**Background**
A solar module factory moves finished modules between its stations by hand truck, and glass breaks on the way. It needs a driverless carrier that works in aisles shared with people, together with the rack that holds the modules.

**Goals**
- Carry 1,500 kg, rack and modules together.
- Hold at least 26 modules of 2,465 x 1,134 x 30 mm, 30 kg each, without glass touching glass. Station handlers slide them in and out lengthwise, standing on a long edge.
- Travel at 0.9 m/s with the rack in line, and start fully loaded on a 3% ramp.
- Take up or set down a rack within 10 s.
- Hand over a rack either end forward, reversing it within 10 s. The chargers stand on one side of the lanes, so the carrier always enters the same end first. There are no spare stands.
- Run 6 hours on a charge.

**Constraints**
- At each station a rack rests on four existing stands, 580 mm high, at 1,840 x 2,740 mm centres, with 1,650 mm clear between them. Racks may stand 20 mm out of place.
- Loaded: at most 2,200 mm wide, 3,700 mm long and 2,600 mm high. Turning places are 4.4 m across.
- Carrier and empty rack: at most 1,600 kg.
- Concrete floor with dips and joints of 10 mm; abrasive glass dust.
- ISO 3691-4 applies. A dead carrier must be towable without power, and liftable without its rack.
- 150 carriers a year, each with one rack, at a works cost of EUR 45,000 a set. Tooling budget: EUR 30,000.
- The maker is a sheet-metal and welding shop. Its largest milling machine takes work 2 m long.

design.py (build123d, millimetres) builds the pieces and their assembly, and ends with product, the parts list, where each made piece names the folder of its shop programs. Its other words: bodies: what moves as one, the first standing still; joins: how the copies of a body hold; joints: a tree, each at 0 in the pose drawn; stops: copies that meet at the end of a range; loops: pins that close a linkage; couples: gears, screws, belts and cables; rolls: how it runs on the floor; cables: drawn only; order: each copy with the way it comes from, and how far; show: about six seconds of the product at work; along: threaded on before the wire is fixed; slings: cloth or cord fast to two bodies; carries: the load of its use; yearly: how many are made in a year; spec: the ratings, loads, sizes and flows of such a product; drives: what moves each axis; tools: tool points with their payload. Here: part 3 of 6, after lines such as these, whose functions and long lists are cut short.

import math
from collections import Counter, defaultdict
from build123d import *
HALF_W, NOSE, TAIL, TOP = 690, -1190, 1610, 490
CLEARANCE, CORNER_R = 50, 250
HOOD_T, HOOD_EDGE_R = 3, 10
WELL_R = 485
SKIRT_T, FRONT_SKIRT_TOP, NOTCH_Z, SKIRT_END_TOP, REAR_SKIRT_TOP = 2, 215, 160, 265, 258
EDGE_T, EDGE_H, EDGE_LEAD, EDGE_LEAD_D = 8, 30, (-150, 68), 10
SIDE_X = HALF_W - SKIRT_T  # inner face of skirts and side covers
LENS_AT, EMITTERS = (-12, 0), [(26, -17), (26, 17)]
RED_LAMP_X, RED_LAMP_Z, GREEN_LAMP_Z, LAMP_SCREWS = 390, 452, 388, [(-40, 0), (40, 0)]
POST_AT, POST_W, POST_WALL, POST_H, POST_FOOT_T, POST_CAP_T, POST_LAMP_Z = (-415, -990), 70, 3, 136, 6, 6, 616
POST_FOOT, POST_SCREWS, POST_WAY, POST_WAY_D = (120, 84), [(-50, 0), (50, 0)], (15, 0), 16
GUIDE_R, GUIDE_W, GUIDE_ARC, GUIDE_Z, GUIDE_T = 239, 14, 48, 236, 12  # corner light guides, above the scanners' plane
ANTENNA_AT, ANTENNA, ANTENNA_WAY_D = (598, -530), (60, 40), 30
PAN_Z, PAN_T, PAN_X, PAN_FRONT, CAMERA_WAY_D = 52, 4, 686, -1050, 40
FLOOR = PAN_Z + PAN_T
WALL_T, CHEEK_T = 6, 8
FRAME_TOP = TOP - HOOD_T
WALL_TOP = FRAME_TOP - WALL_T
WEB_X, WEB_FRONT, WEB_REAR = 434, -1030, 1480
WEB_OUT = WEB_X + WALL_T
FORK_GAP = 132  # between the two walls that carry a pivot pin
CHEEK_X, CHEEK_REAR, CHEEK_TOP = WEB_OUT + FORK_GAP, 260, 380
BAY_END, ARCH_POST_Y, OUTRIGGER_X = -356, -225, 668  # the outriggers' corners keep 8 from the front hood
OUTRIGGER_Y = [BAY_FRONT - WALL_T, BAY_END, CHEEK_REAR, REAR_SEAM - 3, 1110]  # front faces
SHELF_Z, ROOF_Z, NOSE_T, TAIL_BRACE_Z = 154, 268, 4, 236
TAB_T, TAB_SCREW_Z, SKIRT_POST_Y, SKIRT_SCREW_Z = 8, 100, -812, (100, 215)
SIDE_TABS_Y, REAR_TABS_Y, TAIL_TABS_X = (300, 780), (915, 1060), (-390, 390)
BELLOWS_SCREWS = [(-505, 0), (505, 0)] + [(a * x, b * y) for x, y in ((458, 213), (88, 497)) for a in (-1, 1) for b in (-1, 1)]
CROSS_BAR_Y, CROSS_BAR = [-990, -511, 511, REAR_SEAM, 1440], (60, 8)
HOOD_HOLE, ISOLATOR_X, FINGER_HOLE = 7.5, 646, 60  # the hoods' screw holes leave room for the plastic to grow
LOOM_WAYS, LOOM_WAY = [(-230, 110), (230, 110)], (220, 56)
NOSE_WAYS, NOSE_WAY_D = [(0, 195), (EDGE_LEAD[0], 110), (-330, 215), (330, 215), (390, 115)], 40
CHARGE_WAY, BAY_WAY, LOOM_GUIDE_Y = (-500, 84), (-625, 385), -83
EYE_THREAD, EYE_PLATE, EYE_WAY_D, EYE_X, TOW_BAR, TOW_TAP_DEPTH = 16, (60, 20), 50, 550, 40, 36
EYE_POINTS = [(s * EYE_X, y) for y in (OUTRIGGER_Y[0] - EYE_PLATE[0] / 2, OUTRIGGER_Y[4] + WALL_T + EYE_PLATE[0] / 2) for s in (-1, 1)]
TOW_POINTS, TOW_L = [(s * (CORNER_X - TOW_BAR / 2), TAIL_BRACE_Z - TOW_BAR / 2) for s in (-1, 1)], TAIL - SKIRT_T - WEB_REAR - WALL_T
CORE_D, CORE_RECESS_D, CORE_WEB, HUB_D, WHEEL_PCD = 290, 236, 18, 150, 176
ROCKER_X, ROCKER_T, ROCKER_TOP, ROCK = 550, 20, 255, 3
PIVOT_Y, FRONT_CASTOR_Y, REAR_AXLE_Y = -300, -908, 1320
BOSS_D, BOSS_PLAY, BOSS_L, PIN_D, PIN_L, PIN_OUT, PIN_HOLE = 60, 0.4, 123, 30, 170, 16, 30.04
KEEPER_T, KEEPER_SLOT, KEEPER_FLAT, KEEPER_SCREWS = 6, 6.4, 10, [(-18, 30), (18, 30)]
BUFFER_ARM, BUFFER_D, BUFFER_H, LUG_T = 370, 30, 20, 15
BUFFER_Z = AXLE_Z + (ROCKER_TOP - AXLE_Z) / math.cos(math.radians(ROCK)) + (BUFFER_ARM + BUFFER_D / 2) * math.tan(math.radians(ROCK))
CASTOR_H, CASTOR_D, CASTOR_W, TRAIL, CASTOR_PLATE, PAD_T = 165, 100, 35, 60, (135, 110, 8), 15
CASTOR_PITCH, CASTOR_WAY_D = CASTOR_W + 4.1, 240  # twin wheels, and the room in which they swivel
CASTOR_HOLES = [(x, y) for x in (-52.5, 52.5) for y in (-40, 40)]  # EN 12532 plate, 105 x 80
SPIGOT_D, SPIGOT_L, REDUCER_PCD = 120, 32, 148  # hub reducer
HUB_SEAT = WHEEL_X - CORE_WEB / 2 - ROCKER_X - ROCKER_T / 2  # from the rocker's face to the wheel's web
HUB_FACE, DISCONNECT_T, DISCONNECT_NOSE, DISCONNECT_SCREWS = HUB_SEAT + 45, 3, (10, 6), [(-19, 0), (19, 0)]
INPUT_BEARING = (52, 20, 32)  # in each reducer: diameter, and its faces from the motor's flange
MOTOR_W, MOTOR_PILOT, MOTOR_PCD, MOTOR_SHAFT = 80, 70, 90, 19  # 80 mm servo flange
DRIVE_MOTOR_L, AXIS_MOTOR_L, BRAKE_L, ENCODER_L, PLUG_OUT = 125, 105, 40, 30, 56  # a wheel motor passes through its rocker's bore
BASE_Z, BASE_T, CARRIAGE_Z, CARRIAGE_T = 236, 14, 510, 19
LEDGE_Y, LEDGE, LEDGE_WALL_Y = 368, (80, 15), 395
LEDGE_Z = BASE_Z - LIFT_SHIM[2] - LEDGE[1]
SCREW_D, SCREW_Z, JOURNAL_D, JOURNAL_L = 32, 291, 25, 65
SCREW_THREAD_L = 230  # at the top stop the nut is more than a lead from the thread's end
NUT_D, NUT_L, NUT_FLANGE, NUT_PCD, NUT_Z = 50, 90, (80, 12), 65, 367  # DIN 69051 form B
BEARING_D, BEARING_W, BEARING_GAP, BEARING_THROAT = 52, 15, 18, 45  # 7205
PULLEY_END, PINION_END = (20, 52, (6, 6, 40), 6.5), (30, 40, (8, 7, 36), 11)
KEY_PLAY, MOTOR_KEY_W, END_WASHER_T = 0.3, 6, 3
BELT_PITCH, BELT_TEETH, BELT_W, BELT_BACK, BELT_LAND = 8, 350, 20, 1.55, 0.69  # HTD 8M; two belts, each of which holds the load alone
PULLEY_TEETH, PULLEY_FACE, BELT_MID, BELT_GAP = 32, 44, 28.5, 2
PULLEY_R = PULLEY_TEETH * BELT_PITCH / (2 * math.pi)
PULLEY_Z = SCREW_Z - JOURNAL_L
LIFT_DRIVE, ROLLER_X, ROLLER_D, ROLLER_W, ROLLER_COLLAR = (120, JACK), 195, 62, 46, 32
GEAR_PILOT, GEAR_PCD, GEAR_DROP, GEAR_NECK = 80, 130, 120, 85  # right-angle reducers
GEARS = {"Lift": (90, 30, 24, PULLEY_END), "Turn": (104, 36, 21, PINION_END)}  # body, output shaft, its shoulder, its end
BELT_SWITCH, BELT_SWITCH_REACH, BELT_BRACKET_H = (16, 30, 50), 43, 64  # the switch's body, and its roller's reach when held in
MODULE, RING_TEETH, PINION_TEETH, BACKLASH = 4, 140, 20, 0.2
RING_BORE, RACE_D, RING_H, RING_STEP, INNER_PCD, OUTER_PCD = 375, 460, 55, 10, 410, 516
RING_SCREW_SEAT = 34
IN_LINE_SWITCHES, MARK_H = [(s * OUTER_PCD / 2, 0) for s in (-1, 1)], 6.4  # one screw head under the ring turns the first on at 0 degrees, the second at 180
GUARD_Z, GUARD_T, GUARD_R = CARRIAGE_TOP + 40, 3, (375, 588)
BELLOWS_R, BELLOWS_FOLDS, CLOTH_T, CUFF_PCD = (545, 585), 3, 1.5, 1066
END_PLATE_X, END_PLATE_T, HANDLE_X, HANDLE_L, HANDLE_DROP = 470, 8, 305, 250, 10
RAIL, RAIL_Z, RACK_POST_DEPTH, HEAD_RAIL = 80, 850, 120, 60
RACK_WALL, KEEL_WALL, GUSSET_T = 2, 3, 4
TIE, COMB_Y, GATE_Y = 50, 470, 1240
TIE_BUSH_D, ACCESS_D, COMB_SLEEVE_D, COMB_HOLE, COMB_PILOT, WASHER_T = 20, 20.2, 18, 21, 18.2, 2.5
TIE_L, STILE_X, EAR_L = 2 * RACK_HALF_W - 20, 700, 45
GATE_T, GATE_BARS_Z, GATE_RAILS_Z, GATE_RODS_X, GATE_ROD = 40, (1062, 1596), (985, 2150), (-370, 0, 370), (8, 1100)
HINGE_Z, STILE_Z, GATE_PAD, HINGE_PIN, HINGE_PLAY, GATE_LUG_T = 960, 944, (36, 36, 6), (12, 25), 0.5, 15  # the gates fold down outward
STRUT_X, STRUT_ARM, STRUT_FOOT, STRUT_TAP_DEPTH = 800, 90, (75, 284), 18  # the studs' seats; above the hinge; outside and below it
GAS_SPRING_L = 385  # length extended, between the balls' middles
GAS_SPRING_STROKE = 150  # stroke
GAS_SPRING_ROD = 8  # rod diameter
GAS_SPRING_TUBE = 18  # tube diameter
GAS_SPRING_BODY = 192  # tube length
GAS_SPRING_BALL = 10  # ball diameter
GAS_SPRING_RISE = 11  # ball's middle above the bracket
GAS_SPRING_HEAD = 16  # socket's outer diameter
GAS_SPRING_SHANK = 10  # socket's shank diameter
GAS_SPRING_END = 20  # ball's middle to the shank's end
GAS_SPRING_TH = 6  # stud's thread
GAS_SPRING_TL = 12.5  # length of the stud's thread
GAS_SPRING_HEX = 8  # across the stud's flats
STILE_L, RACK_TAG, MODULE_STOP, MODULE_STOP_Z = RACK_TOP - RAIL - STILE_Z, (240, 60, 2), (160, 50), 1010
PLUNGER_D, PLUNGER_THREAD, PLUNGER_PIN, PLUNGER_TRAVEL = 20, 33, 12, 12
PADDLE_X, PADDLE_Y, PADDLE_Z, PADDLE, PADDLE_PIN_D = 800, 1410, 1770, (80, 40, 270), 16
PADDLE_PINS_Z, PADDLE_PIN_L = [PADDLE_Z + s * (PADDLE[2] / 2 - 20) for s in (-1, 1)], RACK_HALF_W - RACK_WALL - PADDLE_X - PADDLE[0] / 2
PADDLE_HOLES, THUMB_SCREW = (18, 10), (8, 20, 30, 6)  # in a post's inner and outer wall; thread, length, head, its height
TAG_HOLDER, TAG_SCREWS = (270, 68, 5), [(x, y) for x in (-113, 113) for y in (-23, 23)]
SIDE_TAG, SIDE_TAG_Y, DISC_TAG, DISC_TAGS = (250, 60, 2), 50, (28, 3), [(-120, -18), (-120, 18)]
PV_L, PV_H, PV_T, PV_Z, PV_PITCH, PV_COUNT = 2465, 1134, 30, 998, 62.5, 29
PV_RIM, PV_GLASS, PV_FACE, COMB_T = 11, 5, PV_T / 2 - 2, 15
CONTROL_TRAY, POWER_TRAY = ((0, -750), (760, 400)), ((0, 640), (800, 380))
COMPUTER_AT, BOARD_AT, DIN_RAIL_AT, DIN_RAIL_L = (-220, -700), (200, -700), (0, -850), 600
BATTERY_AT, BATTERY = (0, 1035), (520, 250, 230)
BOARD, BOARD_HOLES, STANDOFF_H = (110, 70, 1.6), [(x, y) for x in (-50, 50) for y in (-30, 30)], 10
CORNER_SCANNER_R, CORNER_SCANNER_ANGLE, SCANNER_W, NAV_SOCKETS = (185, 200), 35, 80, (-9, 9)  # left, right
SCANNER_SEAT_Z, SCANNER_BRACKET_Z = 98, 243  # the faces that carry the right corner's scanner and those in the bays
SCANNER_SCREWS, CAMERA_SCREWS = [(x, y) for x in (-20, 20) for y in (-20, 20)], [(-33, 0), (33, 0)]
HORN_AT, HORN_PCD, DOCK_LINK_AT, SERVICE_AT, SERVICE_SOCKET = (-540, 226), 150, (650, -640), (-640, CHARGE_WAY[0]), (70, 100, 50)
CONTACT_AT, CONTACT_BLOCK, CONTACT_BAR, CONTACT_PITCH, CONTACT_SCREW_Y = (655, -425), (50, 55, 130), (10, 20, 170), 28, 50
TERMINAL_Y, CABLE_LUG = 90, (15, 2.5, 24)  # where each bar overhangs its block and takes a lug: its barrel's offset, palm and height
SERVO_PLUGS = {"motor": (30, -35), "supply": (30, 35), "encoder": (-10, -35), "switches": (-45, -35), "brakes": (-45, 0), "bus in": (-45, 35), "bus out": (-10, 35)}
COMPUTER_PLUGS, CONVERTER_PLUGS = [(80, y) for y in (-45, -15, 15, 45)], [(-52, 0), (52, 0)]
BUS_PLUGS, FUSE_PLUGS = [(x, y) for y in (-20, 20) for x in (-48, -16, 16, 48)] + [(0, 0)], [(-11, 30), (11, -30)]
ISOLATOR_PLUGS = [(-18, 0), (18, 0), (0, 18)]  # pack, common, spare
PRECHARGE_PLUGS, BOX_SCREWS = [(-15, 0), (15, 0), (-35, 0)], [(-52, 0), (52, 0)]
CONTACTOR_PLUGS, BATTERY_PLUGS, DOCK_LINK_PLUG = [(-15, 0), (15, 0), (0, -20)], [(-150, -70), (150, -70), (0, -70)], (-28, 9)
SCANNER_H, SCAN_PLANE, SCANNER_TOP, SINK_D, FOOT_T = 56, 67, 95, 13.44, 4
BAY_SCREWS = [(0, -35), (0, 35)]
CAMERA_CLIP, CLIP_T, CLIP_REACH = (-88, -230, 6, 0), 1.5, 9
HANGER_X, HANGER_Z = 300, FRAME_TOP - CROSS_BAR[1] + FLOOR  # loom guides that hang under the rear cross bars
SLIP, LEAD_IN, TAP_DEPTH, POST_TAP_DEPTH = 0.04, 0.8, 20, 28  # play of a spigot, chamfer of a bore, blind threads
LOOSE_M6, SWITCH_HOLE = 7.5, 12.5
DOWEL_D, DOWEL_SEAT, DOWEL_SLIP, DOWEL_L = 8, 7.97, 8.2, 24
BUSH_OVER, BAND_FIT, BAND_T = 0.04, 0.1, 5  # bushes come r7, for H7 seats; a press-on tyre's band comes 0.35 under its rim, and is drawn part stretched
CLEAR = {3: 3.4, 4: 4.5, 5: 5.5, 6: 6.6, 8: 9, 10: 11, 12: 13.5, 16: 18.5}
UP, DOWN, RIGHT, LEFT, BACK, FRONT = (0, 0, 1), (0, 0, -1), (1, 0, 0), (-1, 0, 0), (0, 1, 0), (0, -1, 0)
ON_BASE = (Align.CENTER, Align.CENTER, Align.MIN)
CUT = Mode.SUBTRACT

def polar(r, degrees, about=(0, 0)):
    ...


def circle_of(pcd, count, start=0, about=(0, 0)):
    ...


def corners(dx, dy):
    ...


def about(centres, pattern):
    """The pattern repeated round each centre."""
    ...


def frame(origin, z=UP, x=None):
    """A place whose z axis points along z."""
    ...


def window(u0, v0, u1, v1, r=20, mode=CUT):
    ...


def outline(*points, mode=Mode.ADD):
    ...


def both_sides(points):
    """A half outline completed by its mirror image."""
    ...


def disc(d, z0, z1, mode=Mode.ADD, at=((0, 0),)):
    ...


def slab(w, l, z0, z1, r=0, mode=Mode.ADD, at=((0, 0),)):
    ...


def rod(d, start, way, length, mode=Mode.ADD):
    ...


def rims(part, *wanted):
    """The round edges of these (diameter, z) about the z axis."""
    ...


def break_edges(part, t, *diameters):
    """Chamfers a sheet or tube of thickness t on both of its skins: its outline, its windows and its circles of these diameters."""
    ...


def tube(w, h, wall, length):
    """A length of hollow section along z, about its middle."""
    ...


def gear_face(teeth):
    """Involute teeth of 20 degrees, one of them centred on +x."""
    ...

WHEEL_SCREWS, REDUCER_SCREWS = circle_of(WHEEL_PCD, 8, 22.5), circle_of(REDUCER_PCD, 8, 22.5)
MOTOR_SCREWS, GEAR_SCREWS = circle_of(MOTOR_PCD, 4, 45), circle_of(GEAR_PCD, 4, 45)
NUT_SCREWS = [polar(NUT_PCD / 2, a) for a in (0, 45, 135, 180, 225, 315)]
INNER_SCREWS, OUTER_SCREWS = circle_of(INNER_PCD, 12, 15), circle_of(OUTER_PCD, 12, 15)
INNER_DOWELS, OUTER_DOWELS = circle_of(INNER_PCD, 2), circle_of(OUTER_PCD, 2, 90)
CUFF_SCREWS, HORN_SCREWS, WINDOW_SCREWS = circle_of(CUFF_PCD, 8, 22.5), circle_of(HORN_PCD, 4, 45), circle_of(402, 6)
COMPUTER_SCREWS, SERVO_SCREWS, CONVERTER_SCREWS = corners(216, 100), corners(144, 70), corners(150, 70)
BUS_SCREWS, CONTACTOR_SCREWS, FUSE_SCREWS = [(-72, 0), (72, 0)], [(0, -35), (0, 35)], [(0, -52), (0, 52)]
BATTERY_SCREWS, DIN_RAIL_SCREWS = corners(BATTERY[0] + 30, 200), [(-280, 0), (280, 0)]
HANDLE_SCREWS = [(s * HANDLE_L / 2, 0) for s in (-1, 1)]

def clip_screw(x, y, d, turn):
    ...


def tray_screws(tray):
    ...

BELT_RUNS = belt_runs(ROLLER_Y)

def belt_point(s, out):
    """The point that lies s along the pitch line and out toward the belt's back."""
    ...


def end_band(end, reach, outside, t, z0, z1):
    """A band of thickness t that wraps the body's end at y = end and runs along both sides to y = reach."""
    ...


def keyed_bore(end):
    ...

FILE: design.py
def make_gate_stile():
    with BuildPart() as stile:
        tube(TIE, GATE_T, RACK_WALL, STILE_L)
        break_edges(stile, RACK_WALL)
        for z in (HINGE_Z, HINGE_Z + STRUT_ARM):
            rod(ACCESS_D, (-TIE, 0, z - STILE_Z - STILE_L / 2), RIGHT, 2 * TIE, CUT)
    return stile.part


def make_gate_bar():
    with BuildPart() as bar:
        tube(GATE_T, TIE, RACK_WALL, 2 * STILE_X - TIE)
    return bar.part


def make_gate_rail():
    with BuildPart() as rail:
        tube(GATE_T, RAIL, RACK_WALL, 2 * STILE_X - TIE)
    return rail.part


def make_gate_rod():
    with BuildPart() as bar:
        Cylinder(GATE_ROD[0] / 2, GATE_ROD[1])
    return bar.part


def make_rack_tag():
    with BuildPart() as tag:
        slab(*RACK_TAG[:2], 0, RACK_TAG[2], 4)
        disc(CLEAR[4], 0, RACK_TAG[2], CUT, TAG_SCREWS)
    return tag.part


def make_tag_holder():
    with BuildPart() as holder:
        slab(*TAG_HOLDER[:2], 0, TAG_HOLDER[2], 4)
        disc(4, 0, TAG_HOLDER[2], CUT, TAG_SCREWS)
    return holder.part


def make_side_tag():
    with BuildPart() as tag:
        slab(*SIDE_TAG[:2], 0, SIDE_TAG[2], 4)
    return tag.part


def make_disc_tag():
    with BuildPart() as tag:
        disc(DISC_TAG[0], 0, DISC_TAG[1])
    return tag.part


def make_paddle():
    with BuildPart() as paddle:
        tube(*PADDLE[:2], RACK_WALL, PADDLE[2])
    return paddle.part


def make_paddle_pin():
    with BuildPart() as pin:
        disc(PADDLE_PIN_D, -PADDLE_PIN_L, 0)
        disc(THUMB_SCREW[0], -POST_TAP_DEPTH, 0, CUT)
    return pin.part


# ================================================================ bought drive parts
def motor_section(z0, z1):
    """The square motor body, relieved at the corners for its screws."""
    slab(MOTOR_W, MOTOR_W, z0, z1, 8)
    slab(30, 30, z0, z1, 7, CUT, corners(MOTOR_W - 1, MOTOR_W - 1))


def make_motor_stator(length):
    with BuildPart() as stator:
        motor_section(-length, -12)
        slab(MOTOR_W, MOTOR_W, -12, 0, 8)
        disc(MOTOR_PILOT - SLIP, 0, 3)
        rod(22, (0, 36, 14 - length), BACK, PLUG_OUT - 36)  # keyed socket for phases and brake
        disc(CLEAR[6], -12, 0, CUT, MOTOR_SCREWS)
        disc(20.06, -length, 3, CUT)
        disc(45, 14 - length, -16, CUT)
    return stator.part


def make_motor_rotor(length):
    with BuildPart() as rotor:
        disc(MOTOR_SHAFT, 3, 35)
        slab(6, MOTOR_KEY_W, 8, 33, at=[(9, 0)])  # key
        disc(20, 0.5 - length, 3)
        disc(44, 14.1 - length, -16.1)
        disc(12, -length - BRAKE_L - 15, 1 - length)
    return rotor.part


def make_motor_brake(length):
    with BuildPart() as brake:
        motor_section(-length - BRAKE_L, -length)
        disc(12.4, -length - BRAKE_L, -length, CUT)
    return brake.part


def make_motor_encoder(length):
    z = -length - BRAKE_L
    with BuildPart() as encoder:
        disc(70, z - ENCODER_L, z)
        fillet(rims(encoder, (70, z - ENCODER_L)), 4)
        for s in (-1, 1):  # sockets for the drive and for the safety controller
            rod(16, (0, s * 30, z - 14), (0, s, 0), PLUG_OUT - 30)
        disc(12.4, z - 16, z, CUT)
    return encoder.part


def motor_seat(seat):
    """Pilot bore and tapped holes for a servo whose shaft points along the seat's z."""
    with Locations(seat):
        disc(MOTOR_PILOT, 0, 4, CUT)
        disc(6, 0, 16, CUT, MOTOR_SCREWS)
        disc(INPUT_BEARING[0] + 1, INPUT_BEARING[1] - 0.05, INPUT_BEARING[2] + 0.05, CUT)


def make_reducer_input(length):
    """Input shaft with a keyed bore for the motor; z = 0 is the motor's flange."""
    with BuildPart() as shaft:
        disc(32, 6, length)
        disc(*INPUT_BEARING)
        disc(MOTOR_SHAFT, 6, 37, CUT)
        slab(12.3, MOTOR_KEY_W, 6, 37, mode=CUT, at=[(12.3 / 2, 0)])
    return shaft.part


def make_hub_reducer_case():
    with BuildPart() as case:
        disc(SPIGOT_D - SLIP, -SPIGOT_L, 0)
        chamfer(rims(case, (SPIGOT_D - SLIP, -SPIGOT_L)), 1)
        disc(170, 0, 30)
        disc(110, 30, 85)
        disc(32.06, -SPIGOT_L, 85, CUT)
        disc(10, 0, 24, CUT, REDUCER_SCREWS)
        motor_seat(Pos(0, 0, -SPIGOT_L))
    return case.part


def make_hub_reducer_hub():
    face = HUB_FACE - 3
    with BuildPart() as hub:
        disc(200, 32, HUB_SEAT)
        disc(HUB_D - SLIP, HUB_SEAT, face)
        chamfer(rims(hub, (HUB_D - SLIP, face)), 2)
        disc(120, face, HUB_FACE)  # end cover with its screw sockets
        disc(8, face, HUB_FACE, CUT, circle_of(70, 8))
        disc(DISCONNECT_NOSE[0] + 0.5, HUB_FACE - DISCONNECT_NOSE[1], HUB_FACE, CUT)
        disc(5, HUB_FACE - 10, HUB_FACE, CUT, DISCONNECT_SCREWS)
        disc(110.06, 32, 85.05, CUT)
        disc(33, 85, 97, CUT)
        disc(10, HUB_SEAT - 24, HUB_SEAT, CUT, WHEEL_SCREWS)
    return hub.part


def make_disconnect_cap():
    """Screwed on nose inward, it pushes the sun shaft out of mesh: the wheel then rolls free of motor and brake, with no power."""
    with BuildPart() as cap:
        slab(54, 24, 0, DISCONNECT_T, 10)
        disc(DISCONNECT_NOSE[0], DISCONNECT_T, DISCONNECT_T + DISCONNECT_NOSE[1])
        disc(CLEAR[5], 0, DISCONNECT_T, CUT, DISCONNECT_SCREWS)
    return cap.part


GEAR_INPUT = frame((GEAR_NECK, 0, -GEAR_DROP), LEFT, UP)  # the motor's flange on a right-angle reducer


def make_angle_reducer_case(kind):
    body, shaft = GEARS[kind][:2]
    with BuildPart() as case:
        slab(110, 110, -14, 0, 8)
        disc(GEAR_PILOT - SLIP, 0, 5)
        disc(body - 2, body / 2 - GEAR_DROP, -14)
        slab(body, body, -GEAR_DROP - body / 2, body / 2 - GEAR_DROP, 6)
        slab(GEAR_NECK, MOTOR_W, -GEAR_DROP - MOTOR_W / 2, MOTOR_W / 2 - GEAR_DROP, at=[(GEAR_NECK / 2, 0)])
        disc(8, -14, 0, CUT, GEAR_SCREWS)
        disc(shaft + 0.06, -GEAR_DROP - 16.05, 5, CUT)
        disc(64, -60.05, -19.95, CUT)
        rod(32.06, (0, 0, -GEAR_DROP), RIGHT, GEAR_NECK, CUT)
        motor_seat(GEAR_INPUT)
    return case.part


def make_angle_reducer_input(kind):
    return make_reducer_input(GEAR_NECK - GEARS[kind][1] / 2 - 1)


def key_outline(end, shoulder=0, way=1):
    """A key's round-ended outline on the floor of its seat, which faces +x."""
    _, hub, (key_w, _, key_l), seat = end
    with BuildSketch(Plane.YZ.offset(seat)) as floor:
        with Locations((0, shoulder + way * hub / 2)):
            SlotOverall(key_l, key_w, rotation=90)
    return floor.sketch


def shaft_end(end, shoulder, way):
    """An end 1 mm shorter than its hub, with a keyseat and an M6 hole (DIN 332), from its shoulder along z."""
    d, hub = end[:2]
    tip = shoulder + way * (hub - 1)
    disc(d, shoulder, tip)
    disc(6, tip - way * 16, tip, CUT)
    extrude(key_outline(end, shoulder, way), amount=d, mode=CUT)


def make_angle_reducer_output(kind):
    _, d, shoulder, end = GEARS[kind]
    with BuildPart() as shaft:
        disc(d, -GEAR_DROP - 16, shoulder)
        disc(62, -60, -20)  # planet carrier
        shaft_end(end, shoulder, 1)
    return shaft.part


def make_key(end):
    with BuildPart() as key:
        extrude(key_outline(end), amount=end[2][1])
    return key.part


def make_ball_screw():
    with BuildPart() as screw:
        disc(SCREW_D, 0, SCREW_THREAD_L)
        chamfer(rims(screw, (SCREW_D, SCREW_THREAD_L)), 1)
        disc(JOURNAL_D, -JOURNAL_L, 0)
        shaft_end(PULLEY_END, -JOURNAL_L, -1)
    return screw.part


def make_ball_nut():
    with BuildPart() as nut:
        disc(NUT_FLANGE[0], -NUT_FLANGE[1], 0)
        slab(NUT_FLANGE[0], 62, -NUT_FLANGE[1], 0, mode=Mode.INTERSECT)
        disc(NUT_D - SLIP, 0, NUT_L - NUT_FLANGE[1])
        disc(SCREW_D, -NUT_L, NUT_L, CUT)
        disc(CLEAR[8], -NUT_FLANGE[1], 0, CUT, NUT_SCREWS)
    return nut.part


def make_bearing_inner():
    with BuildPart() as ring:
        disc(35, 0, BEARING_W)
        disc(43, 4, BEARING_W - 4)  # balls and cage
        disc(JOURNAL_D, 0, BEARING_W, CUT)
    return ring.part


def make_bearing_outer():
    with BuildPart() as ring:
        disc(BEARING_D, 0, BEARING_W)
        chamfer(ring.edges().filter_by(GeomType.CIRCLE), 1)
        disc(35.06, 0, BEARING_W, CUT)
        disc(43.06, 3.97, BEARING_W - 3.97, CUT)
        for z in (0, BEARING_W - 1):  # the seals lie back from the faces
            disc(44, z, z + 1, CUT)
    return ring.part


def make_lock_nut():
    with BuildPart() as nut:
        disc(38, 0, 7)
        with PolarLocations(19, 4):
            Box(4, 5, 14, mode=CUT)
        disc(JOURNAL_D, 0, 7, CUT)
    return nut.part


def make_bush(bore, d, length, flange, flange_t):
    """The flange stands on z = 0, the sleeve hangs below."""
    with BuildPart() as bush:
        disc(d + BUSH_OVER, flange_t - length, 0)
        chamfer(rims(bush, (d + BUSH_OVER, flange_t - length)), 0.6)
        disc(flange, 0, flange_t)
        disc(bore + 0.06, -length, flange_t, CUT)
    return bush.part


def make_pulley():
    tip = PULLEY_R - BELT_LAND
    with BuildPart() as pulley:
        with BuildSketch(Plane.XY.offset(BELT_MID - PULLEY_FACE / 2)):
            Circle(tip)
            with PolarLocations(tip, PULLEY_TEETH):
                Polygon((0.5, 3.2), (-3.7, 1.7), (-3.7, -1.7), (0.5, -3.2), align=None, mode=CUT)
        extrude(amount=PULLEY_FACE)
        for s in (-1, 1):
            disc(88, BELT_MID + s * PULLEY_FACE / 2, BELT_MID + s * (PULLEY_FACE / 2 + 1.5))
        disc(40, 0, BELT_MID)
        keyed_bore(PULLEY_END)
    return pulley.part

def make_belt():
    tooth = [(-2.8, 0), (-1.4, 3.2), (1.4, 3.2), (2.8, 0)]
    inside = [belt_point((k + 0.5) * BELT_PITCH + u, 0.02 - BELT_LAND - depth) for k in range(BELT_TEETH) for u, depth in tooth]
    with BuildPart() as belt:
        with BuildSketch():
            with BuildLine():
                s = 0
                for _, r, _, wrap, run in BELT_RUNS:
                    arc = abs(r) * math.radians(wrap)
                    ThreePointArc(*(belt_point(s + f * arc, BELT_BACK) for f in (0, 0.5, 1)))
                    Line(belt_point(s + arc, BELT_BACK), belt_point(s + arc + run, BELT_BACK))
                    s += arc + run
            make_face()
            outline(*inside, mode=CUT)
        extrude(amount=BELT_W)
    return belt.part


ROLLER_ENDS = [PULLEY_Z - BELT_MID - BASE_Z + s * ROLLER_W / 2 for s in (-1, 1)]  # from the underside of the lift base


def make_roller_stud():
    low, high = ROLLER_ENDS
    with BuildPart() as stud:
        disc(12, 0, BASE_T + 18)
        disc(ROLLER_COLLAR, high + 0.05, 0)
        disc(20, low - 0.05, high + 0.05)
        disc(30, low - 4, low - 0.05)
    return stud.part


def make_roller():
    with BuildPart() as roller:
        disc(ROLLER_D, *ROLLER_ENDS)
        disc(20.06, *ROLLER_ENDS, CUT)
    return roller.part


def make_ring_inner():
    with BuildPart() as ring:
        disc(RACE_D - 4, 0, RING_H - RING_STEP)
        disc(RACE_D + 16, 18, 37)  # row of balls
        disc(RING_BORE, 0, RING_H, CUT)
        disc(CLEAR[10], 0, RING_H, CUT, INNER_SCREWS)
        disc(18, RING_SCREW_SEAT, RING_H, CUT, INNER_SCREWS)
        disc(DOWEL_SEAT, 0, DOWEL_L / 2, CUT, INNER_DOWELS)
    return ring.part


def make_ring_outer():
    with BuildPart() as ring:
        extrude(gear_face(RING_TEETH).moved(Pos(0, 0, RING_STEP)), amount=RING_H - RING_STEP, dir=UP)
        disc(RACE_D, 0, RING_H, CUT)
        disc(RACE_D + 16.1, 17.95, 37.05, CUT)
        disc(10, RING_H - 25, RING_H, CUT, OUTER_SCREWS)
        disc(DOWEL_SEAT, RING_H - DOWEL_L / 2, RING_H, CUT, OUTER_DOWELS)
        disc(10, RING_STEP, RING_STEP + TAP_DEPTH, CUT, IN_LINE_SWITCHES[:1])
    return ring.part


def make_bellows():
    height, cuff = GUARD_Z - TOP, 8
    step = (height - cuff) / (2 * BELLOWS_FOLDS)
    folds = [(BELLOWS_R[k % 2], k * step) for k in range(2 * BELLOWS_FOLDS + 1)]
    with BuildPart() as bellows:
        with BuildSketch(Plane.XZ):
            outline(*folds, *((r - 3 * CLOTH_T, z) for r, z in folds[::-1]))
            window(WELL_R + 3, 0, BELLOWS_R[0], CLOTH_T, 0, Mode.ADD)  # lower cuff
            window(CUFF_PCD - BELLOWS_R[0], height - cuff, BELLOWS_R[0], height, 0, Mode.ADD)  # upper cuff with its sewn-in nut ring
        revolve(axis=Axis.Z)
        disc(5, height - cuff, height, CUT, CUFF_SCREWS)
        disc(6, 0, CLOTH_T, CUT, BELLOWS_SCREWS)
    return bellows.part


def make_castor_plate():
    with BuildPart() as plate:
        slab(*CASTOR_PLATE[:2], -CASTOR_PLATE[2], 0, 10)
        disc(CLEAR[10], -CASTOR_PLATE[2], 0, CUT, CASTOR_HOLES)
        disc(86, -20, -CASTOR_PLATE[2])
        disc(24, -34.1, -20)  # king pin
        disc(34, -38, -34.1)
    return plate.part


CASTOR_AXLE = (0, TRAIL, CASTOR_D / 2 - CASTOR_H)


def make_castor_fork():
    _, y, z = CASTOR_AXLE
    with BuildPart() as fork:
        with BuildSketch(Plane.YZ):
            outline((-28, -28), (y - 16, z - 9), (y + 18, z), (22, -28))
            with Locations((y, z)):
                Circle(19)
        extrude(amount=CASTOR_PITCH + 8, both=True)
        slab(2 * CASTOR_PITCH, 200, -CASTOR_H, -34.05, mode=CUT)
        disc(92, -34.05, -20.05)
        disc(24.06, -35, -20, CUT)
        rod(20, (-CASTOR_PITCH - 11, y, z), RIGHT, 2 * CASTOR_PITCH + 22)
        for x, length in ((-CASTOR_PITCH, 1), (-1, 2), (CASTOR_PITCH - 1, 1)):  # spacers
            rod(28, (x, y, z), RIGHT, length)
    return fork.part


def make_castor_wheel():
    with BuildPart() as wheel:
        disc(CASTOR_D, -CASTOR_W / 2, CASTOR_W / 2)
        fillet(wheel.edges().filter_by(GeomType.CIRCLE), 6)
        for s in (-1, 1):
            disc(CASTOR_D - 26, s * 8, s * CASTOR_W, CUT)
        disc(48, -CASTOR_W / 2 - 1, CASTOR_W / 2 + 1)
        disc(20.06, -CASTOR_W, CASTOR_W, CUT)
    return wheel.part


def make_buffer():
    with BuildPart() as buffer:
        disc(BUFFER_D, -BUFFER_H, 0)
        disc(8, 0, 14)
    return buffer.part


def make_deck_handle():
    with BuildPart() as handle:
        disc(20, 0, 40, at=HANDLE_SCREWS)
        rod(28, (-HANDLE_L / 2 - 20, 0, 40), RIGHT, HANDLE_L + 40)
        disc(8, 0, 16, CUT, HANDLE_SCREWS)
    return handle.part


def make_hinge_pin():
    """ISO 7379; z = 0 is the end of its shoulder."""
    d, length = HINGE_PIN
    with BuildPart() as screw:
        disc(10, -16, 0)
        disc(d, 0, length)
        disc(18, length, length + 8)
        hexagon(6, length + 3, length + 8, CUT)
    return screw.part


def gas_spring_helper(x, way):
    with BuildPart() as socket:  # a ball socket at x, its shank pointing along way
        with Locations((x, 0, GAS_SPRING_RISE - 0.3 * GAS_SPRING_BALL)):
            Cylinder(GAS_SPRING_HEAD / 2, GAS_SPRING_BALL, align=(Align.CENTER, Align.CENTER, Align.MIN))
        fillet(socket.faces().sort_by(Axis.Z)[-1].edges(), 0.15 * GAS_SPRING_BALL)
        with Locations(Location((x + way * 0.4 * GAS_SPRING_HEAD, 0, GAS_SPRING_RISE), (0, 90 * way, 0))):
            Cylinder(GAS_SPRING_SHANK / 2, GAS_SPRING_END - 0.4 * GAS_SPRING_HEAD, align=(Align.CENTER, Align.CENTER, Align.MIN))
        with Locations((x, 0, GAS_SPRING_RISE)):
            Sphere(GAS_SPRING_BALL / 2 + 0.1, mode=Mode.SUBTRACT)
    return socket.part


def make_gas_spring_tube_stud():
    up, down = (Align.CENTER, Align.CENTER, Align.MIN), (Align.CENTER, Align.CENTER, Align.MAX)
    with BuildPart() as stud:
        with BuildSketch():
            RegularPolygon(GAS_SPRING_HEX / 2, 6, major_radius=False)
        extrude(amount=0.35 * GAS_SPRING_RISE)
        Cylinder(0.27 * GAS_SPRING_BALL, GAS_SPRING_RISE, align=up)
        Cylinder(GAS_SPRING_TH / 2, GAS_SPRING_TL, align=down)
        with Locations((0, 0, GAS_SPRING_RISE)):
            Sphere(GAS_SPRING_BALL / 2)
    return stud.part


def make_gas_spring_tube():
    with BuildPart() as tube:
        with Locations(Location((GAS_SPRING_END, 0, GAS_SPRING_RISE), (0, 90, 0))):
            Cylinder(GAS_SPRING_TUBE / 2, GAS_SPRING_BODY, align=(Align.CENTER, Align.CENTER, Align.MIN))
        fillet(tube.faces().sort_by(Axis.X)[0].edges(), 0.2 * GAS_SPRING_TUBE)
        fillet(tube.faces().sort_by(Axis.X)[-1].edges(), 0.1 * GAS_SPRING_TUBE)
        with Locations(Location((GAS_SPRING_END + GAS_SPRING_BODY - 0.6 * GAS_SPRING_TUBE, 0, GAS_SPRING_RISE), (0, 90, 0))):
            Torus(GAS_SPRING_TUBE / 2 + 0.6, 1.2, mode=Mode.SUBTRACT)  # the groove rolled in to hold the rod's guide
        with Locations(Location((GAS_SPRING_END + GAS_SPRING_BODY, 0, GAS_SPRING_RISE), (0, 90, 0))):
            Cylinder(GAS_SPRING_ROD / 2 + 0.1, GAS_SPRING_BODY - 6, align=(Align.CENTER, Align.CENTER, Align.MAX), mode=Mode.SUBTRACT)
        add(gas_spring_helper(0, 1))
    return tube.part


def make_gas_spring_rod():
    with BuildPart() as rod:
        with Locations(Location((GAS_SPRING_L - GAS_SPRING_END, 0, GAS_SPRING_RISE), (0, 90, 0))):
            Cylinder(GAS_SPRING_ROD / 2, GAS_SPRING_L - 2 * GAS_SPRING_END - 8 - GAS_SPRING_STROKE, align=(Align.CENTER, Align.CENTER, Align.MAX))  # its inner end stops short of the tube's end when pushed in
        add(gas_spring_helper(GAS_SPRING_L, -1))
    return rod.part


def make_gas_spring_rod_stud():
    with BuildPart() as stud:
        add(make_gas_spring_tube_stud().moved(Location((GAS_SPRING_L, 0, 0))))
    return stud.part


def make_plunger_body():
    with BuildPart() as body:
        disc(PLUNGER_D, -PLUNGER_THREAD, 0)
        chamfer(rims(body, (PLUNGER_D, -PLUNGER_THREAD)), 0.9)
        hexagon(22, 0, 10)
        disc(PLUNGER_PIN + 0.06, -PLUNGER_THREAD, 10, CUT)
    return body.part


def make_plunger_pin():
    tip = -PLUNGER_THREAD - PLUNGER_TRAVEL
    with BuildPart() as pin:
        with BuildSketch(Plane.XZ) as section:  # pin and knob
            outline((0, tip), (PLUNGER_PIN / 2, tip), (PLUNGER_PIN / 2, 10.3), (10, 10.3), (10, 20), (16.5, 30), (16.5, 42.3), (0, 42.3))
            fillet(section.vertices().sort_by_distance((16.5, 42.3, 0))[0], 8)
        revolve(axis=Axis.Z)
        chamfer(rims(pin, (PLUNGER_PIN, tip)), 0.8)
    return pin.part


# ================================================================ bought electrics
def make_battery():
    w, l, h = BATTERY
    with BuildPart() as battery:
        slab(w, l, 0, h, 6)
        slab(w + 56, l - 16, 0, 4, 8)
        disc(LOOSE_M6, 0, 4, CUT, BATTERY_SCREWS)
        ends = [(s * (w / 2 - 25), 0) for s in (-1, 1)]
        slab(14, 140, h, h + 40, 4, at=ends)  # handles
        slab(14, 112, h, h + 28, mode=CUT, at=ends)
        disc(30, h, h + 22, at=BATTERY_PLUGS[:2])  # keyed power sockets
        disc(18, h, h + 22, at=BATTERY_PLUGS[2:])  # data socket
    return battery.part


def footed_box(size, foot, screws, fins=0):
    """A unit's case on a 4 mm foot with its fixing holes; fins run along y on its lid."""
    slab(*foot, 0, 4, 3)
    disc(CLEAR[4], 0, 4, CUT, screws)
    slab(*size[:2], 4, size[2], 3)
    if fins:
        slab(5, size[1], size[2] - 8, size[2], mode=CUT, at=[((k - (fins - 1) / 2) * 9, 0) for k in range(fins)])


def make_servo_drive():
    with BuildPart() as drive:
        footed_box((130, 100, 40), (156, 100), SERVO_SCREWS)
        for name, at in SERVO_PLUGS.items():
            slab(34 if name in ("motor", "supply") else 16, 14, 40, 52, at=[at])
    return drive.part


def make_computer():
    with BuildPart() as computer:
        footed_box((200, 130, 60), (230, 130), COMPUTER_SCREWS, 13)
        slab(16, 14, 60, 70, at=COMPUTER_PLUGS)
    return computer.part


def make_converter():
    with BuildPart() as converter:
        footed_box((136, 98, 40), (162, 98), CONVERTER_SCREWS, 7)
        slab(16, 60, 40, 52, at=CONVERTER_PLUGS)
    return converter.part


def make_bus_block():
    with BuildPart() as block:
        footed_box((130, 70, 44), (158, 40), BUS_SCREWS)
        disc(14, 44, 52, at=BUS_PLUGS)
    return block.part


def make_contactor():
    with BuildPart() as contactor:
        slab(24, 84, 0, 4, 8)
        disc(CLEAR[4], 0, 4, CUT, CONTACTOR_SCREWS)
        disc(56, 0, 58)
        disc(14, 58, 70, at=CONTACTOR_PLUGS[:2])
        slab(10, 8, 58, 70, at=CONTACTOR_PLUGS[2:])  # coil plug
    return contactor.part


def make_fuse():
    with BuildPart() as fuse:
        footed_box((44, 90, 36), (30, 118), FUSE_SCREWS)
        disc(14, 36, 46, at=FUSE_PLUGS)
    return fuse.part


def make_stud_box(studs):
    with BuildPart() as box:
        footed_box((90, 44, 36), (118, 30), BOX_SCREWS)
        disc(14, 36, 46, at=studs)
    return box.part


def make_din_rail():  # EN 60715 TH 35
    with BuildPart() as rail:
        with BuildSketch(Plane.YZ):
            outline(*both_sides([(13.5, 0), (13.5, 6.5), (17.5, 6.5), (17.5, 7.5), (12.5, 7.5), (12.5, 1)]))
        extrude(amount=DIN_RAIL_L / 2, both=True)
        disc(CLEAR[4], 0, 1, CUT, DIN_RAIL_SCREWS)
    return rail.part


def make_rail_unit(w, l, h):
    """A unit that clips on the 35 mm rail, with two rows of plugs on top."""
    with BuildPart() as unit:
        slab(w, l, 3, h - 10, 2)
        slab(w, 35, 6.5, 7.5, mode=CUT)
        slab(w, 33.8, 3, 6.5, mode=CUT)
        slab(w - 8, 12, h - 10, h, at=[(0, s * (l / 2 - 10)) for s in (-1, 1)])
    return unit.part


def make_standoff():
    with BuildPart() as standoff:
        with BuildSketch():
            RegularPolygon(2.75, 6, major_radius=False)
        extrude(amount=STANDOFF_H)
        disc(3, -6, 0)
        disc(3, 3, STANDOFF_H, CUT)
    return standoff.part


def make_grommet(w, h):
    with BuildPart() as grommet:
        for grow, z0, z1, mode in ((8, -2, 0, Mode.ADD), (0, 0, WALL_T, Mode.ADD), (8, WALL_T, WALL_T + 2, Mode.ADD), (-5, -2, WALL_T + 2, CUT)):
            with BuildSketch(Plane.XY.offset(z0)):
                SlotOverall(w + grow, h + grow) if w > h else Circle((w + grow) / 2)
            extrude(amount=z1 - z0, mode=mode)
    return grommet.part


def make_cable_clip(d):
    with BuildPart() as clip:
        slab(d / 2 + CLIP_REACH + 6, 12, 0, 2 * CLIP_T, at=[((d / 2 + CLIP_REACH + 6) / 2, 0)])
        for across, mode in ((d + 2 * CLIP_T, Mode.ADD), (d + 0.2, CUT)):
            rod(across, (0, -6, d / 2 + 2 * CLIP_T), BACK, 12, mode)
        disc(CLEAR[5], 0, 2 * CLIP_T, CUT, [clip_screw(0, 0, d, 0)])
    return clip.part


def make_hole_plug():
    with BuildPart() as plug:
        with BuildSketch(Plane.XZ):
            r = EYE_WAY_D / 2
            outline((0, 1.5), (r, 1.5), (r + 2.5, 0.5), (r + 2.5, 0), (r, 0), (r, -HOOD_T), (r + 0.5, -HOOD_T), (r - 0.5, -8), (r - 1.2, -8), (r - 1.2, 0), (0, 0))
        revolve(axis=Axis.Z)
    return plug.part


def make_post_sleeve():
    with BuildPart() as sleeve:
        disc(POST_WAY_D, WALL_TOP - TOP - 2, POST_FOOT_T)
        for z in (-2, POST_FOOT_T):
            disc(POST_WAY_D + 8, z, z + 2)
        disc(POST_WAY_D - 4, -TOP, TOP, CUT)
    return sleeve.part


def make_scanner_body(sockets=(0,)):
    with BuildPart() as body:
        slab(SCANNER_W, SCANNER_W, 0, SCANNER_H, 10)
        for y in sockets:
            rod(14, (0, y, 30), RIGHT, SCANNER_W / 2 + 8)  # M12 socket
        disc(5, 0, 10, CUT, SCANNER_SCREWS)
    return body.part


def make_scanner_head():
    with BuildPart() as head:
        with BuildSketch(Plane.XZ):
            outline((0, SCANNER_H), (24, SCANNER_H), (30, SCANNER_TOP - 6), (30, SCANNER_TOP), (0, SCANNER_TOP))
        revolve(axis=Axis.Z)
    return head.part


def make_code_camera(looks):
    """looks: 1 up, away from its foot, or -1 down, through it."""
    with BuildPart() as camera:
        footed_box((50, 50, 36), (78, 30), CAMERA_SCREWS)
        disc(34, *((36, 42) if looks > 0 else (-3, 0)))
        rod(14, (0, 0, 22), FRONT, 33)
    return camera.part


def make_depth_camera():
    with BuildPart() as camera:
        slab(120, 86, 0, 20, 14)
        chamfer(camera.edges().group_by(Axis.Z)[-1], 2)
        disc(66, 16, 20, CUT, [LENS_AT])
        disc(20, 16, 20, CUT, EMITTERS)
        disc(26, 16, 20, at=[LENS_AT])
        disc(14, -14, 0)
        disc(4, 0, 10, CUT, LAMP_SCREWS)
    return camera.part


def make_camera_window():
    with BuildPart() as glass:
        disc(66, 16, 19, at=[LENS_AT])
        disc(20, 16, 19, at=EMITTERS)
        disc(26, 16, 19, CUT, [LENS_AT])
    return glass.part


def make_lamp(w, h):
    with BuildPart() as lamp:
        slab(w, h, 0, 10, 9)
        fillet(lamp.edges().group_by(Axis.Z)[-1], 4)
        disc(10, -10, 0)
        disc(4, 0, 7, CUT, LAMP_SCREWS)
    return lamp.part


def make_led_tape():
    with BuildPart() as tape:
        with BuildSketch(Plane.XY.offset(2)):
            Circle(GUIDE_R - GUIDE_W / 2)
            Circle(GUIDE_R - GUIDE_W / 2 - 2.5, mode=CUT)
            outline((0, 0), polar(2 * GUIDE_R, 1 - GUIDE_ARC / 2), polar(2 * GUIDE_R, GUIDE_ARC / 2 - 1), mode=Mode.INTERSECT)
        extrude(amount=GUIDE_T - 4)
    return tape.part


def make_panel_device(thread, bezel, rise, depth):
    """A round button, lamp or sensor whose bezel seats on z = 0."""
    with BuildPart() as device:
        disc(bezel, 0, rise / 2)
        disc(bezel - 5, rise / 2, rise)
        fillet(rims(device, (bezel - 5, rise)), 1)
        disc(thread, -depth, 0)
    return device.part


def make_mode_switch():
    with BuildPart() as switch:
        disc(29.5, 0, 8)
        slab(7, 24, 8, 20, 2)
        disc(22, -45, 0)
    return switch.part


def make_isolator():
    """z = 0 is its bracket's inner face."""
    with BuildPart() as isolator:
        slab(68, 60, -36, 0, 8)
        disc(14, -46, -36, at=ISOLATOR_PLUGS)
        disc(22, 0, 15)
        slab(18, 8, 15, 28, 3)
    return isolator.part


def make_stop_body():
    with BuildPart() as body:
        disc(29.5, 0, 11)
        disc(22, -13, 0)
    return body.part


def make_stop_head():
    with BuildPart() as head:
        disc(40, 20, 39)
        fillet(rims(head, (40, 39)), 9)
        disc(18, 11, 20)
    return head.part


def make_stop_contacts():
    with BuildPart() as contacts:
        slab(29.5, 29.5, -19, -13, 2)
        slab(9.7, 38, -47, -19, at=[(-5, 0), (5, 0)])
    return contacts.part


def make_proximity_switch():
    with BuildPart() as switch:
        disc(12, -50, 0)
        disc(10, -58, -50)
    return switch.part


def make_belt_switch():
    """z = 0 is its shoulder; its roller runs on a belt's back."""
    t, w, length = BELT_SWITCH
    with BuildPart() as switch:
        slab(t, w, -length, 0, 2)
        disc(12, 0, 28)
        disc(9, 28, BELT_SWITCH_REACH - 5)
        rod(8, (-4, 0, BELT_SWITCH_REACH - 4.05), RIGHT, 8)
    return switch.part


def make_contact_edge(end, reach):
    with BuildPart() as edge:
        end_band(end, reach, EDGE_T, EDGE_T, CLEARANCE, CLEARANCE + EDGE_H)
    return edge.part


def make_horn():
    with BuildPart() as horn:
        disc(166, 0, 4)
        disc(CLEAR[5], 0, 4, CUT, HORN_SCREWS)
        disc(128, 4, 76)
        with Locations((0, 0, 36)):
            Cone(25, 58, 40, align=ON_BASE, mode=CUT)
        disc(44, 36, 70)
    return horn.part


def make_dock_link():
    with BuildPart() as link:
        slab(76, 190, 0, 78, 8)
        fillet(link.edges().group_by(Axis.Z)[-1], 4)
        slab(4, 110, 22, 56, mode=CUT, at=[(38, 0)])  # infrared window
        disc(14, 78, 86, at=[DOCK_LINK_PLUG])
        disc(6, 0, 14, CUT, BAY_SCREWS)
    return link.part


def make_service_socket():
    """Its lid faces -x, and its leads leave at +x."""
    w, l, h = SERVICE_SOCKET
    with BuildPart() as socket:
        slab(w, l, 0, h, 6)
        slab(6, l - 24, 6, h - 6, 2, at=[(-w / 2, 0)])
        disc(6, 0, 14, CUT, BAY_SCREWS)
    return socket.part


def make_antenna():
    d, h = ANTENNA
    with BuildPart() as antenna:
        disc(d, 0, h)
        fillet(rims(antenna, (d, h)), 12)
        disc(16, -14, 0)
    return antenna.part


# ================================================================ charging contacts
def make_contact_block():
    """Lies along z; y is up, x points out of the bay."""
    w, h, length = CONTACT_BLOCK
    with BuildPart() as block:
        Box(w, h, length)
        for y, z in corners(CONTACT_PITCH, 2 * CONTACT_SCREW_Y):
            rod(CLEAR[6], (-w / 2, y, z), RIGHT, w, CUT)
        for _, z in BAY_SCREWS:
            rod(6, (0, -h / 2, z), BACK, TAP_DEPTH, CUT)
    return block.part


def make_contact_bar():
    t, w, length = CONTACT_BAR
    with BuildPart() as bar:
        slab(t, w, -CONTACT_BLOCK[2] / 2, length - CONTACT_BLOCK[2] / 2)
        with Locations(*(frame((t / 2, 0, z), RIGHT) for z in (-CONTACT_SCREW_Y, CONTACT_SCREW_Y, TERMINAL_Y))):
            CounterSinkHole(CLEAR[6] / 2, SINK_D / 2, counter_sink_angle=90)
    return bar.part


def make_cable_lug():
    offset, palm, height = CABLE_LUG
    with BuildPart() as lug:
        slab(offset + 13, 13, 0, palm, 4, at=[(offset / 2, 0)])
        disc(9, 0, height, at=[(offset, 0)])
        disc(6.4, 0, palm, CUT)
    return lug.part


# ================================================================ solar modules
def make_module_frame():
    with BuildPart() as rim:
        with BuildSketch(Plane.YZ):
            Rectangle(PV_L, PV_H)
            Rectangle(PV_L - 2 * PV_RIM, PV_H - 2 * PV_RIM, mode=CUT)
        extrude(amount=PV_T / 2, both=True)
        with Locations((PV_FACE - PV_GLASS / 2, 0, 0)):  # groove for the laminate
            Box(PV_GLASS, PV_L - 4, PV_H - 4, mode=CUT)
    return rim.part


def make_module_laminate():
    with BuildPart() as laminate:
        with Locations((PV_FACE - PV_GLASS / 2, 0, 0)):
            Box(PV_GLASS, PV_L - 8, PV_H - 8)
    return laminate.part


# ================================================================ fasteners
def hexagon(across, z0, z1, mode=Mode.ADD):
    with BuildSketch(Plane.XY.offset(z0)) as plan:
        RegularPolygon(across / 2, 6, major_radius=False)
    extrude(plan.sketch, amount=z1 - z0, mode=mode)


def make_cap_screw(d, length):
    head, key = {3: (5.5, 2.5), 4: (7, 3), 5: (8.5, 4), 6: (10, 5), 8: (13, 6), 10: (16, 8), 12: (18, 10)}[d]
    with BuildPart() as screw:
        disc(head, 0, d)
        disc(d, -length, 0)
        hexagon(key, 0.45 * d, d, CUT)
    return screw.part


def make_hex_screw(d, length, across, height):
    with BuildPart() as screw:
        hexagon(across, 0, height)
        disc(d, -length, 0)
    return screw.part


def make_button_screw(d, length):
    head, key = {4: (7.6, 2.5), 5: (9.5, 3), 6: (10.5, 4)}[d]
    with BuildPart() as screw:
        disc(head, 0, 0.55 * d)
        fillet(rims(screw, (head, 0.55 * d)), 0.45 * d)
        disc(d, -length, 0)
        hexagon(key, 0.2 * d, d, CUT)
    return screw.part


def make_flange_screw(d, length):
    with BuildPart() as screw:
        add(make_button_screw(d, length))
        disc(11.8, 0, 0.2 * d)
    return screw.part


def make_sunk_screw(d, length):
    with BuildPart() as screw:
        with BuildSketch(Plane.XZ):
            outline((0, 0), (1.12 * d, 0), (d / 2, -0.62 * d), (d / 2, -length), (0, -length))
        revolve(axis=Axis.Z)
        hexagon(4, -2.6, 0, CUT)
    return screw.part


def make_threaded_rod(d, length):
    with BuildPart() as bar:
        disc(d, -length, 0)
    return bar.part


def make_flat_screw(d, length, head, height, key=0):
    """A blanking screw with its socket, or a knurled thumb screw."""
    with BuildPart() as screw:
        disc(head, 0, height)
        chamfer(rims(screw, (head, height)), 1)
        disc(d, -length, 0)
        if key:
            hexagon(key, -height, height, CUT)
    return screw.part


def make_nut(d, across, height):
    with BuildPart() as nut:
        hexagon(across, 0, height)
        disc(d, 0, height, CUT)
    return nut.part


def make_ring(bore, d, height):
    """A washer or a spacer sleeve."""
    with BuildPart() as ring:
        disc(d, 0, height)
        disc(bore, 0, height, CUT)
    return ring.part


def make_dowel():
    with BuildPart() as dowel:
        disc(DOWEL_D, 0, DOWEL_L)
        chamfer(dowel.edges().filter_by(GeomType.CIRCLE), 0.8)
    return dowel.part


# ================================================================ where each copy sits, and the order in which they go in
PLACES, BODIES, JOINS, JOINTS, LOOPS, COUPLES, STOPS, DRIVES, WHEELS = defaultdict(list), defaultdict(list, chassis=[]), [], [], [], [], [], [], []


def fit(piece, *places, on="chassis"):
    """Enters copies of a piece on a body and gives their names."""
    names = [f"{piece}-{len(PLACES[piece]) + k + 1}" for k in range(len(places))]
    PLACES[piece] += places
    BODIES[on] += names
    return names


def join(copies, others, how):
    """Joins each copy to one other, or pair by pair."""
    JOINS.extend([a, b, how] for a, b in zip(copies, others * len(copies)))
    return copies


def put(copies, way=None, travel=120):
    return {"put": copies, "from": list(Vector(way)), "travel": travel} if way else {"put": copies}


def led(step, *moves):
    """The step with a way in of several straight moves, from its place outward."""
    return {"put": step["put"], "path": [list(move) for move in moves]}


def unit(name, steps, way=None, travel=120):
    """A group that is built aside and then put in."""
    return [{"group": name, "steps": steps}, put(["@" + name], way, travel)]


def out_of(place):
    return Plane(place).z_dir


def flipped(place, z=0):
    return place * Pos(0, 0, z) * Rot(180, 0, 0)


def fasten(piece, seat, points, on="chassis", behind=False):
    """Screws, nuts or washers that bear on the seat at these points, from its +z side or from behind."""
    places = [seat * Pos(*p) * Rot(180 * behind, 0, 0) for p in points]
    length = piece.rpartition("x")[2]
    return put(fit(piece, *places, on=on), out_of(places[0]), int(length) + 2 if "screw" in piece else 22)


def weld(piece, places, to, way=UP, on="chassis", travel=500):
    """Welds copies onto what is there: their names, and the step."""
    copies = join(fit(piece, *places, on=on), to, "weld")
    return copies, put(copies, way, travel)


def hinge(name, on, at, axis, **more):
    JOINTS.append({"name": name, "type": "hinge", "on": on, "moves": name, "at": list(Vector(at)), "axis": list(Vector(axis)), **more})


def lengthwise(x, t, s=1, y=0):
    """A plate drawn in (y, z) whose inner face lies at x, on the side s."""
    return frame((x if s > 0 else -x - t, y, 0), RIGHT)


def crosswise(y, t, s=1, x=0):
    """A plate drawn in (x, z) whose front face lies at y; s = -1 turns it round."""
    return frame((x, y + t, 0), FRONT) if s > 0 else frame((x, y, 0), BACK, LEFT)


def along_x(x, y, z):
    return frame((x, y, z), RIGHT)


def along_y(x, y, z):
    return frame((x, y, z), FRONT)


SIDES, HERE, MIDDLE = (-1, 1), Location(), [(0, 0)]


def chassis_steps():
    """The forks are welded round gauge blocks. Then their pin holes are reamed in line, and the holes in the ledges and the top drilled."""
    pan = fit("Floor pan", Pos(0, 0, PAN_Z))
    steps = [put(pan)]

    def add_on(*arguments):
        copies, step = weld(*arguments)
        steps.append(step)
        return copies

    add_on("Tray block", [Pos(*p, FLOOR) for p in tray_screws(CONTROL_TRAY) + tray_screws(POWER_TRAY) + about([BATTERY_AT], BATTERY_SCREWS)], pan)
    webs = add_on("Web", [lengthwise(WEB_X, WALL_T, s) for s in SIDES], pan)
    walls = add_on("Ledge wall", [crosswise(s * LEDGE_WALL_Y - WALL_T / 2, WALL_T) for s in SIDES], pan)
    ledges = add_on("Ledge", [Rot(0, 0, a) * Pos(0, LEDGE_Y, LEDGE_Z) for a in (180, 0)], walls)
    guides = add_on("Loom guide", [crosswise(LOOM_GUIDE_Y, WALL_T, 1, x) for x, _ in LOOM_WAYS], pan)
    forks = add_on("Pivot bulkhead", [crosswise(REAR_AXLE_Y + y, CHEEK_T) for y in (-FORK_GAP / 2 - CHEEK_T, FORK_GAP / 2)], pan)
    join(add_on("Stop lug", [Pos(s * BUFFER_ARM, REAR_AXLE_Y, BUFFER_Z + BUFFER_H) * Rot(0, 0, 90) for s in SIDES], forks[:1]), forks[1:], "weld")
    front = add_on("Front bulkhead", [crosswise(WEB_FRONT - WALL_T, WALL_T)], pan)
    tail = add_on("Tail bulkhead", [crosswise(WEB_REAR, WALL_T)], pan)
    for web in webs:
        join(walls + ledges + forks + front + tail, [web], "weld")
    lugs = add_on("Stop lug", [Pos(s * (WEB_OUT + FORK_GAP / 2), PIVOT_Y + e * BUFFER_ARM, BUFFER_Z + BUFFER_H) * Rot(0, 0, 90 - 90 * s) for e in SIDES for s in SIDES], webs)
    riggers = join(add_on("Outrigger", [crosswise(y, WALL_T, s) for y in OUTRIGGER_Y for s in SIDES], webs), pan, "weld")
    cheeks = add_on("Cheek", [lengthwise(CHEEK_X, CHEEK_T, s) for s in SIDES], pan)
    for others in (riggers[2:4], riggers[4:6], lugs[2:]):
        join(cheeks, others, "weld")
    bays = add_on("Bay wall", [lengthwise(CHEEK_X, WALL_T, s) for s in SIDES], pan)
    for others in (riggers[:2], riggers[2:4], lugs[:2]):
        join(bays, others, "weld")
    join(add_on("Skirt post", [lengthwise(SIDE_X - TAB_T, TAB_T, s, SKIRT_POST_Y) for s in SIDES], pan), riggers[:2], "weld")
    add_on("Skirt post", [lengthwise(SIDE_X - TAB_T, TAB_T, s, ARCH_POST_Y) for s in SIDES], pan)
    join(add_on("Isolator bracket", [lengthwise(ISOLATOR_X, WALL_T)], riggers[7:8]), riggers[9:], "weld")
    add_on("Cover tab", [lengthwise(SIDE_X - TAB_T, TAB_T, s, y) for y in SIDE_TABS_Y + REAR_TABS_Y for s in SIDES]
           + [crosswise(TAIL - SKIRT_T - TAB_T, TAB_T, 1, x) for x in TAIL_TABS_X], pan)
    sockets = add_on("Tow socket", [frame((x, WEB_REAR + WALL_T, z), BACK) for x, z in TOW_POINTS], tail, BACK)
    join(sockets, add_on("Tail brace", [Pos(0, 0, TAIL_BRACE_Z)], tail, BACK), "weld")
    add_on("Scanner seat", [Pos(0, 0, SCANNER_SEAT_Z - WALL_T)], front, FRONT)
    add_on("Scanner shelf", [Pos(0, 0, SHELF_Z)], front, FRONT)
    add_on("Slot roof", [Pos(0, 0, ROOF_Z)], front, FRONT)
    plates = add_on("Eye plate", [Pos(*p, WALL_TOP - EYE_PLATE[1]) for p in EYE_POINTS], riggers[:2] + riggers[8:])
    flanges = add_on("Top flange", [Pos(0, 0, FRAME_TOP) * Rot(0, 180, 0), Pos(0, 0, WALL_TOP)], webs)
    join(riggers + plates, flanges, "weld")
    places = [Pos(0, y, FRAME_TOP - CROSS_BAR[1]) for y in CROSS_BAR_Y]
    bars = join(add_on("Post bar", places[:1], flanges[:1]) + add_on("Cross bar", places[1:], flanges[:1]), flanges[1:], "weld")
    hung = [frame((s * HANGER_X, y - WALL_T / 2, HANGER_Z), BACK) for s in SIDES for y in CROSS_BAR_Y[2:]]
    hangers = join(fit("Loom guide", *hung), bars[2:], "weld")
    liners = join(fit("Loom grommet", *(at * Pos(0, LOOM_WAYS[0][1]) for at in hung)), hangers, "snap")
    steps += [led(put(pieces), (0, -150, 0), (0, 0, 300)) for pieces in (hangers, liners)]
    slots = fit("Loom grommet", *(at * Pos(*p) for p in LOOM_WAYS for at in PLACES["Ledge wall"]), *(crosswise(LOOM_GUIDE_Y, WALL_T) * Pos(*p) for p in LOOM_WAYS))
    eyes = fit("Grommet", *(PLACES["Front bulkhead"][0] * Pos(*p) for p in NOSE_WAYS))
    for k, s in enumerate(SIDES):
        bushes = fit("Grommet", *(PLACES["Bay wall"][k] * Pos(*p) for p in (CHARGE_WAY, BAY_WAY)), PLACES["Web"][k] * Pos(*CHARGE_WAY))
        steps.append(put(join(bushes, [bays[k], bays[k], webs[k]], "snap"), (s, 0, 0), 20))
    buffers = [(s * ROCKER_X, PIVOT_Y + e * BUFFER_ARM) for s in SIDES for e in SIDES] + [(s * BUFFER_ARM, REAR_AXLE_Y) for s in (1, -1)]
    return steps + [put(join(slots, 2 * walls + guides, "snap"), FRONT, 20), put(join(eyes, front, "snap"), BACK, 20),
                    put(fit("Rocker buffer", *(Pos(*p, BUFFER_Z + BUFFER_H) for p in buffers)), DOWN, 30)]


def castor_steps(name, x, y, rocker):
    seat, wheels = Pos(x, y, CASTOR_H), []
    hinge(f"{name} swivel", rocker, seat.position, UP)
    for k, s in enumerate(SIDES, 1):
        axle, body = (seat * Pos(*CASTOR_AXLE) * Pos(s * CASTOR_PITCH / 2, 0)).position, f"{name} castor {k}"
        wheels += fit("Castor wheel", frame(axle, RIGHT), on=body)
        hinge(body, f"{name} swivel", axle, RIGHT)
        WHEELS.append([body, wheels[-1]])
    return [put(fit("Castor plate", seat, on=rocker) + fit("Castor fork", seat, on=f"{name} swivel") + wheels, DOWN),
            *(led(fasten("Cap screw M10x20", seat * Pos(0, 0, -CASTOR_PLATE[2]), pair, rocker, True), (0, 0, -22), (s * 30, 0, 0), (0, 0, -150))
              for s, pair in zip(SIDES, (CASTOR_HOLES[:2], CASTOR_HOLES[2:])))]

def rocker_steps(name, piece, place, pin, castors, buffers):
    """A rocker is welded, bushed and fitted out aside, raised into its fork and pinned."""
    centre = pin * Pos(0, 0, -CHEEK_T - FORK_GAP / 2)
    plate = fit(piece, place, on=name)
    boss, boss_step = weld("Pivot boss", [centre], plate, -out_of(pin), name, 150)
    steps = [put(plate), boss_step, weld("Castor pad", [Pos(x, y, CASTOR_H) for _, x, y in castors], plate, DOWN, name)[1]]
    for end in (centre * Pos(0, 0, BOSS_L / 2), flipped(centre, -BOSS_L / 2)):
        steps.append(put(join(fit("Pivot bush", end, on=name), boss, "press"), out_of(end), 50))
    for castor in castors:
        steps += castor_steps(*castor, name)
    hinge(name, "chassis", centre.position, [abs(v) for v in out_of(pin)], range=[-ROCK, ROCK], holds_by="load")  # the floor sets it
    STOPS.extend({"joint": name, "at": a, "between": [*plate, f"Rocker buffer-{k}"]} for a, k in zip((-ROCK, ROCK), buffers))
    return [*unit(name, steps, DOWN, 260), put(fit("Pivot pin", pin), out_of(pin), PIN_L), put(fit("Keeper", pin), UP, 80),
            fasten("Cap screw M6x12", pin * Pos(0, 0, KEEPER_T), KEEPER_SCREWS)]
